Machine shops running small machining centres need a BT30 pull stud, also called a retention knob. It fits the small end of a taper tool holder, so that the spindle's drawbar can grip the holder and pull it home. Many now cut with coolant through the tool, so the stud must pass coolant without letting it creep back onto the taper, where it causes rust and dirt. Users fit the stud on the bench with a torque wrench and ordinary tools. It lives among oil, chips and water-based coolant, and spares lie on open shelves.

We are a tooling maker with bar and chucking lathes, mills, grinders, presses, welding and heat treatment. Outside firms supply castings, forgings, plating, mouldings, seals and standard hardware.

The stud must suit MAS 403 P30T-1. Distances run from the holder's end face.

| Subject | Target or limit |
|---|---|
| Holder | M12 x 1.75; counterbore 12.5 H7, 7 mm deep, mouth chamfered 0.5 mm x 45°; seat 16.5 mm across; stud tip 20 mm inside |
| Gripper | 7 mm neck from 10 mm outward; 45° pull face, outer edge 11 mm across at 18 ±0.1 mm; knob end at 23 ±0.1 mm |
| Coolant tube | Seals on the knob's flat end, 5 to 7.5 mm across |
| Drawbar pull | 6 kN in use; no yield at 15 kN |
| Life | 8,000 tool changes |
| Tightening | 30 N·m; more swells the holder's taper |
| Coolant | 70 bar; 10 l/min with at most 10 bar lost in the stud; no leak to the taper |
| Spindle speed | 20,000 rev/min; at most 1 g·mm of unbalance added |
| Volume | 5,000 a year |

## Design

**What is left to decide**

The standard fixes most of the outline: thread, pilot diameter, collar diameter, neck, pull face and overall length. What remains is how a 7 mm neck carries 15 kN with a coolant hole through it, how the coolant is kept off the taper, and how the user gets 30 N·m into the stud. I measure everything from the collar's seat, where the stud meets the holder.

The pull enters at the 45° face and runs through neck, collar, pilot and thread into the holder. Cutting torque goes through the taper and the drive keys, so the stud sees tension, its own tightening torque and coolant pressure.

**The neck against the bore**

A bigger hole passes coolant more easily and weakens the neck. At 10 l/min a 3 mm bore has an area of 7.07 mm² and runs at 23.6 m/s, so the dynamic pressure is 2.8 bar. With entry, wall friction and exit at about 1.8 times that, the loss is 5 bar. At the same factor a 2.5 mm bore runs at 34 m/s and loses 10.4 bar, just over the limit.

The steel has to be settled before I can fix the upper end. The gripper's fingers slide and land on the pull face at every tool change, so that face must be hard. A through-hardened alloy steel tempered to stay tough would carry the load, but its pull face would be softer and would dent sooner. Hardened right through to about 58 HRC, it would have a brittle neck. I choose case-hardening steel 16MnCr5, with a hard skin over a tough core. The case goes 0.65 mm deep and grinding takes 0.15 mm a side, which leaves 0.5 mm.

I count only the tough core at proof load. In the neck it is a ring from 3 to 6 mm across, 21.2 mm². At an assumed core yield of 800 N/mm² that bears 17 kN. Handbooks promise 16MnCr5 only about 635 N/mm² in small sections, or 13.5 kN, so the heat treater must guarantee at least 710 N/mm², or I must choose a stronger case-hardening steel. Even at 800 N/mm² a 3.5 mm bore would leave 18.7 mm² and 14.9 kN, just short. So the bore is 3 mm. Over the whole neck section of 31.4 mm² the stress is 191 N/mm² at 6 kN and 477 N/mm² at 15 kN.

This holds only if the bore stays soft. A case from inside as well would cut the tough ring to 13.8 mm², or about 11 kN. The bore is therefore painted with stop-off before carburising, and so are the thread and its relief.

Both ends of the neck get R2 fillets, because the load comes on and off at every tool change. The R2 at the knob still leaves a straight pull cone from 8.2 to 11 mm across. With the fingers bearing all round, 6 kN over its projected 42.6 mm² is 141 N/mm².

**Keeping coolant off the taper**

Coolant in the holder can creep back along the thread and out past the collar. Thread sealant would have to be renewed at every fitting and would change the friction that the torque setting relies on. A ring under the collar has no room: the contact between the holder's chamfer at 13.5 mm and the collar's edge chamfer at 15.9 mm is only 1.2 mm wide, and it has to carry the preload. The pilot already sits in an H7 counterbore, so I put an O-ring there.

The ring is a bought nitrile 10 x 1.3. Its groove has a 10.5 mm root and is 1.8 mm wide. Stretched 5%, the cord thins to 1.27 mm. The radial space to the 12.5 mm bore is 1.0 mm, so the squeeze is 21% and the cord fills 71% of the groove. The fitted ring stands 13.04 mm across, and the holder's 13.5 mm mouth leads it in. The groove's edges are broken 0.1 mm so that they don't cut it.

The pilot is 5 mm long and ground to 12.49 mm, the middle of 12.5 h7. The groove splits it into two cylindrical lands, 1.4 and 1.2 mm long, which centre the stud. A 45° cone leads the pilot into the counterbore.

**Getting 30 N·m in, and holding it**

A hexagon socket in the knob would need no room on the collar, but a 6 mm one measures 6.9 mm over its corners and leaves the coolant tube a whole ring only 0.3 mm wide to seal on. Two flats on the collar take an open spanner, or an open-end head on the torque wrench. They are 12.9 mm across, for a 13 mm spanner, and 10.3 mm wide. If they ran the full height of the collar they would cut into the seat, whose contact starts at 13.5 mm. So the collar is 4.5 mm thick and the flats start 2 mm above the seat, which stays a whole ring.

With a torque factor of 0.2, 30 N·m gives 30 / (0.2 x 0.012) = 12.5 kN of preload. Drawbar pull plus 70 bar on the 12.5 mm bore is at most 6.9 kN, so the collar stays seated.

The thread measures 9.4 mm along its pitch diameter, a little over five turns. Behind it I turn a relief to 9.5 mm, under the thread's 9.85 mm root, so that the threading tool runs out freely. From the end of the full thread to the start of the pilot cone's blend is 3.1 mm, about 1.8 pitches. The relief is the shank's weakest section at 63.8 mm². Preload puts 196 N/mm² in it; with the whole 30 N·m as twist as well, the combined stress is about 370 N/mm².

**Turned soft, ground hard**

At 5,000 a year a cold-headed blank would need its own tooling, and the neck, bore and ground faces would still have to be machined. I turn the stud from bar in two set-ups. The first makes the thread end and parts off. The second holds the stud by thread and pilot in matching soft jaws and makes the knob end. The bore is over 14 diameters long, so it is drilled from both ends. The flats are milled, open toward the knob so that the cutter runs out, and tumbling takes off the burrs while the steel is soft.

After stop-off, carburising, quenching and tempering, the stud is blackened. Black oxide has no thickness that matters to the thread, and it holds oil against rust. Grinding comes last, between centres, on 60° seats at the mouths of the bore: 3.8 mm across at the tip, and 4.5 mm at the knob, which bears the wheel that grinds neck and knob. One plunge grinds pilot and seat, the other neck, pull face and rim. All share one axis, and the seat is the datum for the 18 mm to the pull face.

The wheel leaves an R0.4 blend between pilot and seat, which lies inside the holder's 0.5 mm chamfer. Near the collar the neck stays unground at 7.3 mm up to 8.8 mm from the seat, so the wheel never touches the root fillet. The knob's nose tapers at 30° to the axis to lead it between the fingers. Its end keeps a flat from 4.5 to 7.8 mm across for the coolant tube.

**Fitting the ring**

The stud is washed, demagnetised and blown through. A thin fitting cone covers the thread and first land, and the oiled ring slides over it into the groove. The stud is then oiled and packed.

**Check against the brief**

- Holder, gripper and coolant-tube sizes: met at nominal size. The ±0.1 mm on the knob end is to be measured, as that end is turned before the seat is ground. The neck reaches 7 mm at 9.1 mm from the seat, before the fingers' zone at 10 mm. A gripper that reached deeper would lose 0.15 mm a side.
- 6 kN in use: met, at 191 N/mm² in the neck, or 283 N/mm² if the core alone bears it. Against a core yield of 635 N/mm² that leaves room for the stress peak at the fillets.
- No yield at 15 kN: not shown. The tough core bears 17 kN if it reaches 800 N/mm² and the stop-off holds in a long 3 mm bore, but only 13.5 kN at the handbook minimum. The guaranteed core yield or another steel has to be settled before release. That is the main risk, so I also ask for sectioned samples, a crack test and a proof pull.
- 8,000 tool changes: to be tested, for neck fatigue and pull-face wear.
- 30 N·m: met in the shank, at about 370 N/mm² in the relief against 635 N/mm². The flats are only 2.5 mm high, so their hold on a spanner is to be tested.
- Coolant loss: met by calculation, at 5 bar of the 10 allowed.
- No leak at 70 bar: to be tested. With the cord 0.08 mm off and the groove 0.05 mm off, squeeze ranges from 14 to 28%.
- Rust in coolant and on open shelves: not shown. The ground faces are bare steel under oil, so a rust-preventing oil has to be chosen and tried on them.
- Unbalance at 20,000 rev/min: to be tested. The flats are opposite each other. The loosest pilot fit lets 28 g sit 0.018 mm off centre, or 0.5 g·mm. The rest of the allowance is used up if the bore lies 0.2 mm off axis.
- 5,000 a year: suits batches on the lathes; not costed.

design.py (build123d, millimetres) builds the pieces and their assembly, and ends with product, the parts list, where each made piece names the folder of its shop programs. Its other words: order: each copy with the way it comes from, and how far; stands: false if it is held, hung or bolted down; mounted: what a wall, door or bench holds; part_of: the larger machine; yearly: how many are made in a year; spec: the ratings, loads, sizes and flows of such a product.

FILE: design.py
"""BT30 pull stud (MAS 403 P30T-1) with coolant bore and O-ring."""
from math import radians, sqrt, tan

from build123d import *


# Each Z runs along the stud, from the collar's seat toward the knob.
# Thread, pilot and collar fit the stud seat of a BT30 holder (MAS 403)
THREAD_D, PITCH = 12, 1.75
TIP_Z, TIP_D = -20, 7.6
THREAD_END_Z = -10
RELIEF_D, RELIEF_R = 9.5, 1
RAMP_ANGLE = 30  # down into thread relief and ground neck
PILOT_D, PILOT_Z = 12.49, -5  # the middle of 12.5 h7, in the holder's 12.5 H7
SEAT_R = 0.4  # ground blend of pilot and seat, which lies in the chamfer of the holder's mouth
COLLAR_D, COLLAR_H = 16.5, 4.5
SEAT_CHAMFER, COLLAR_CHAMFER = 0.3, 0.5
ACROSS_FLATS, FLAT_Z = 12.9, 2  # for a 13 mm spanner, tightened to 30 Nm

# Neck and knob fit a BT30 gripper for 45 degree studs (MAS 403 type I)
NECK_D, NECK_R = 7, 2
ROOT_D, ROOT_END_Z = 7.3, 8.8  # the unground part of the neck
ROOT_R = 2
KNOB_D, PULL_Z, PULL_ANGLE = 11, 18, 45
END_D, END_Z = 8.4, 23
NOSE_ANGLE, NOSE_R = 30, 0.5

# Coolant bore, with a centre seat for grinding at each end
BORE_D = 3
TIP_CENTRE_D, CENTRE_ANGLE = 3.8, 60
KNOB_CENTRE_D = 4.5  # wider, as it bears the wheel that grinds neck and knob

# O-ring 10 x 1.3: in the holder's 12.5 bore its stretched cord is squeezed by 21% and fills 71% of the groove
RING_BORE, CORD = 10, 1.3
GROOVE_Z, GROOVE_W = -2.6, 1.8
GROOVE_D, GROOVE_R, GROOVE_BREAK = 10.5, 0.2, 0.1

DRAWBAR_N, COOLANT_BAR = 6000, 70  # ratings


def cone_length(large_d, small_d, angle=45):
    """Length of a cone between two diameters, at an angle to the axis."""
    return (large_d - small_d) / 2 / tan(radians(angle))


THREAD_Z = TIP_Z + cone_length(THREAD_D, TIP_D)
RELIEF_Z = THREAD_END_Z + cone_length(THREAD_D, RELIEF_D, RAMP_ANGLE)
LEAD_IN_Z = PILOT_Z - cone_length(PILOT_D, RELIEF_D)
NECK_Z = ROOT_END_Z + cone_length(ROOT_D, NECK_D, RAMP_ANGLE)
NECK_END_Z = PULL_Z - cone_length(KNOB_D, NECK_D, PULL_ANGLE)
NOSE_Z = END_Z - cone_length(KNOB_D, END_D, NOSE_ANGLE)


def half_section(*corners):
    """Corners (diameter, z) of a turned shape, as points closed along the axis."""
    return [(0, corners[0][1]), *((d / 2, z) for d, z in corners), (0, corners[-1][1])]


def rims(part, d, *heights):
    """The circular edges of that diameter at those heights."""
    return [edge for edge in part.edges().filter_by(GeomType.CIRCLE) for z in heights
            if abs(2 * edge.radius - d) + abs(edge.arc_center.Z - z) < 0.001]


def make_stud():
    with BuildPart() as stud:
        # Thread, relief and pilot
        with BuildSketch(Plane.XZ):
            Polygon(half_section(
                (TIP_D, TIP_Z), (THREAD_D, THREAD_Z), (THREAD_D, THREAD_END_Z),
                (RELIEF_D, RELIEF_Z), (RELIEF_D, LEAD_IN_Z),
                (PILOT_D, PILOT_Z), (PILOT_D, 0)), align=None)
        revolve(axis=Axis.Z)
        fillet(rims(stud, RELIEF_D, RELIEF_Z, LEAD_IN_Z), RELIEF_R)

        # Collar
        with BuildSketch():
            Circle(COLLAR_D / 2)
        extrude(amount=COLLAR_H)
        chamfer(rims(stud, COLLAR_D, 0), SEAT_CHAMFER)
        chamfer(rims(stud, COLLAR_D, COLLAR_H), COLLAR_CHAMFER)
        fillet(rims(stud, PILOT_D, 0), SEAT_R)

        # Neck and knob
        with BuildSketch(Plane.XZ):
            Polygon(half_section(
                (ROOT_D, COLLAR_H), (ROOT_D, ROOT_END_Z), (NECK_D, NECK_Z), (NECK_D, NECK_END_Z),
                (KNOB_D, PULL_Z), (KNOB_D, NOSE_Z), (END_D, END_Z)), align=None)
        revolve(axis=Axis.Z)
        fillet(rims(stud, ROOT_D, COLLAR_H), ROOT_R)
        fillet(rims(stud, NECK_D, NECK_END_Z), NECK_R)
        fillet(rims(stud, END_D, END_Z), NOSE_R)

        # O-ring groove
        walls = GROOVE_Z - GROOVE_W / 2, GROOVE_Z + GROOVE_W / 2
        with BuildSketch(Plane.XY.offset(walls[0])):
            Circle(PILOT_D / 2)
            Circle(GROOVE_D / 2, mode=Mode.SUBTRACT)
        extrude(amount=GROOVE_W, mode=Mode.SUBTRACT)
        fillet(rims(stud, GROOVE_D, *walls), GROOVE_R)
        chamfer(rims(stud, PILOT_D, *walls), GROOVE_BREAK)

        # Spanner flats, which leave the seat a whole ring
        with BuildSketch(Plane.XY.offset(FLAT_Z)):
            Circle(COLLAR_D / 2)
            Rectangle(COLLAR_D, ACROSS_FLATS, mode=Mode.SUBTRACT)
        extrude(amount=COLLAR_H - FLAT_Z, mode=Mode.SUBTRACT)

        # Coolant bore
        with Locations(Plane.YX.offset(-TIP_Z)):
            CounterSinkHole(BORE_D / 2, TIP_CENTRE_D / 2, counter_sink_angle=CENTRE_ANGLE)
        with Locations(Plane.XY.offset(END_Z)):
            CounterSinkHole(BORE_D / 2, KNOB_CENTRE_D / 2, counter_sink_angle=CENTRE_ANGLE)
    return stud.part


def make_o_ring():
    """As fitted: stretched onto the groove's root, which thins the cord."""
    cord = CORD * sqrt((RING_BORE + CORD) / (GROOVE_D + CORD))
    with BuildPart() as ring:
        Torus((GROOVE_D + cord) / 2, cord / 2)
    return ring.part


def on_axis(z):
    """Where a height on the stud lies in the product."""
    return [z, 0, COLLAR_D / 2]


if __name__ == "__main__":
    assembly = Compound(children=[
        Location(on_axis(0), (0, 90, 0)) * make_stud(),  # Stud-1
        Location(on_axis(GROOVE_Z), (0, 90, 0)) * make_o_ring(),  # O-ring-1
    ])

product = {
    "name": "BT30 pull stud, 45 degrees, with coolant bore and O-ring",
    "yearly": 5000,
    "pieces": {
        # Pilot, seat, neck, pull face and rim are ground bright after blackening; one finish
        "Stud": {"folder": "stud", "material": "case-hardening steel 16MnCr5", "finish": "blackened steel",
                 "threads": [{"male": True, "d": THREAD_D, "pitch": PITCH,
                              "from": [0, 0, TIP_Z], "to": [0, 0, RELIEF_Z]}]},
        "O-ring": {"bought": f"ORING {RING_BORE}x{CORD}", "material": "rubber NBR", "finish": "black rubber"},
    },
    # The ring is stretched over a fitting cone that covers thread and first land; a straight move
    "order": [{"put": ["Stud-1"]}, {"put": ["O-ring-1"], "from": [-1, 0, 0], "travel": -TIP_Z}],
    "stands": False,
    "mounted": ["Stud-1"],  # screwed into the tool holder until the collar bears
    "part_of": "BT30 tool holder",
    "spec": {
        "size": [END_Z - TIP_Z, COLLAR_D, COLLAR_D],
        "grams": 28,
        "mates": [["Stud-1", "BT30 pull stud", on_axis(0), [1, 0, 0]], ["Stud-1", f"M{THREAD_D}"]],
        # The gripper bears all round the pull face; one force on the axis
        "loads": [{"on": "Stud-1", "newtons": DRAWBAR_N, "way": [1, 0, 0], "at": on_axis(PULL_Z)},
                  {"in": "Stud-1", "bar": COOLANT_BAR}],
        "flows": [{"of": "coolant", "bar": COOLANT_BAR, "bore": BORE_D,
                   "in": on_axis(END_Z - 1), "out": on_axis(TIP_Z + 1)}],
    },
}
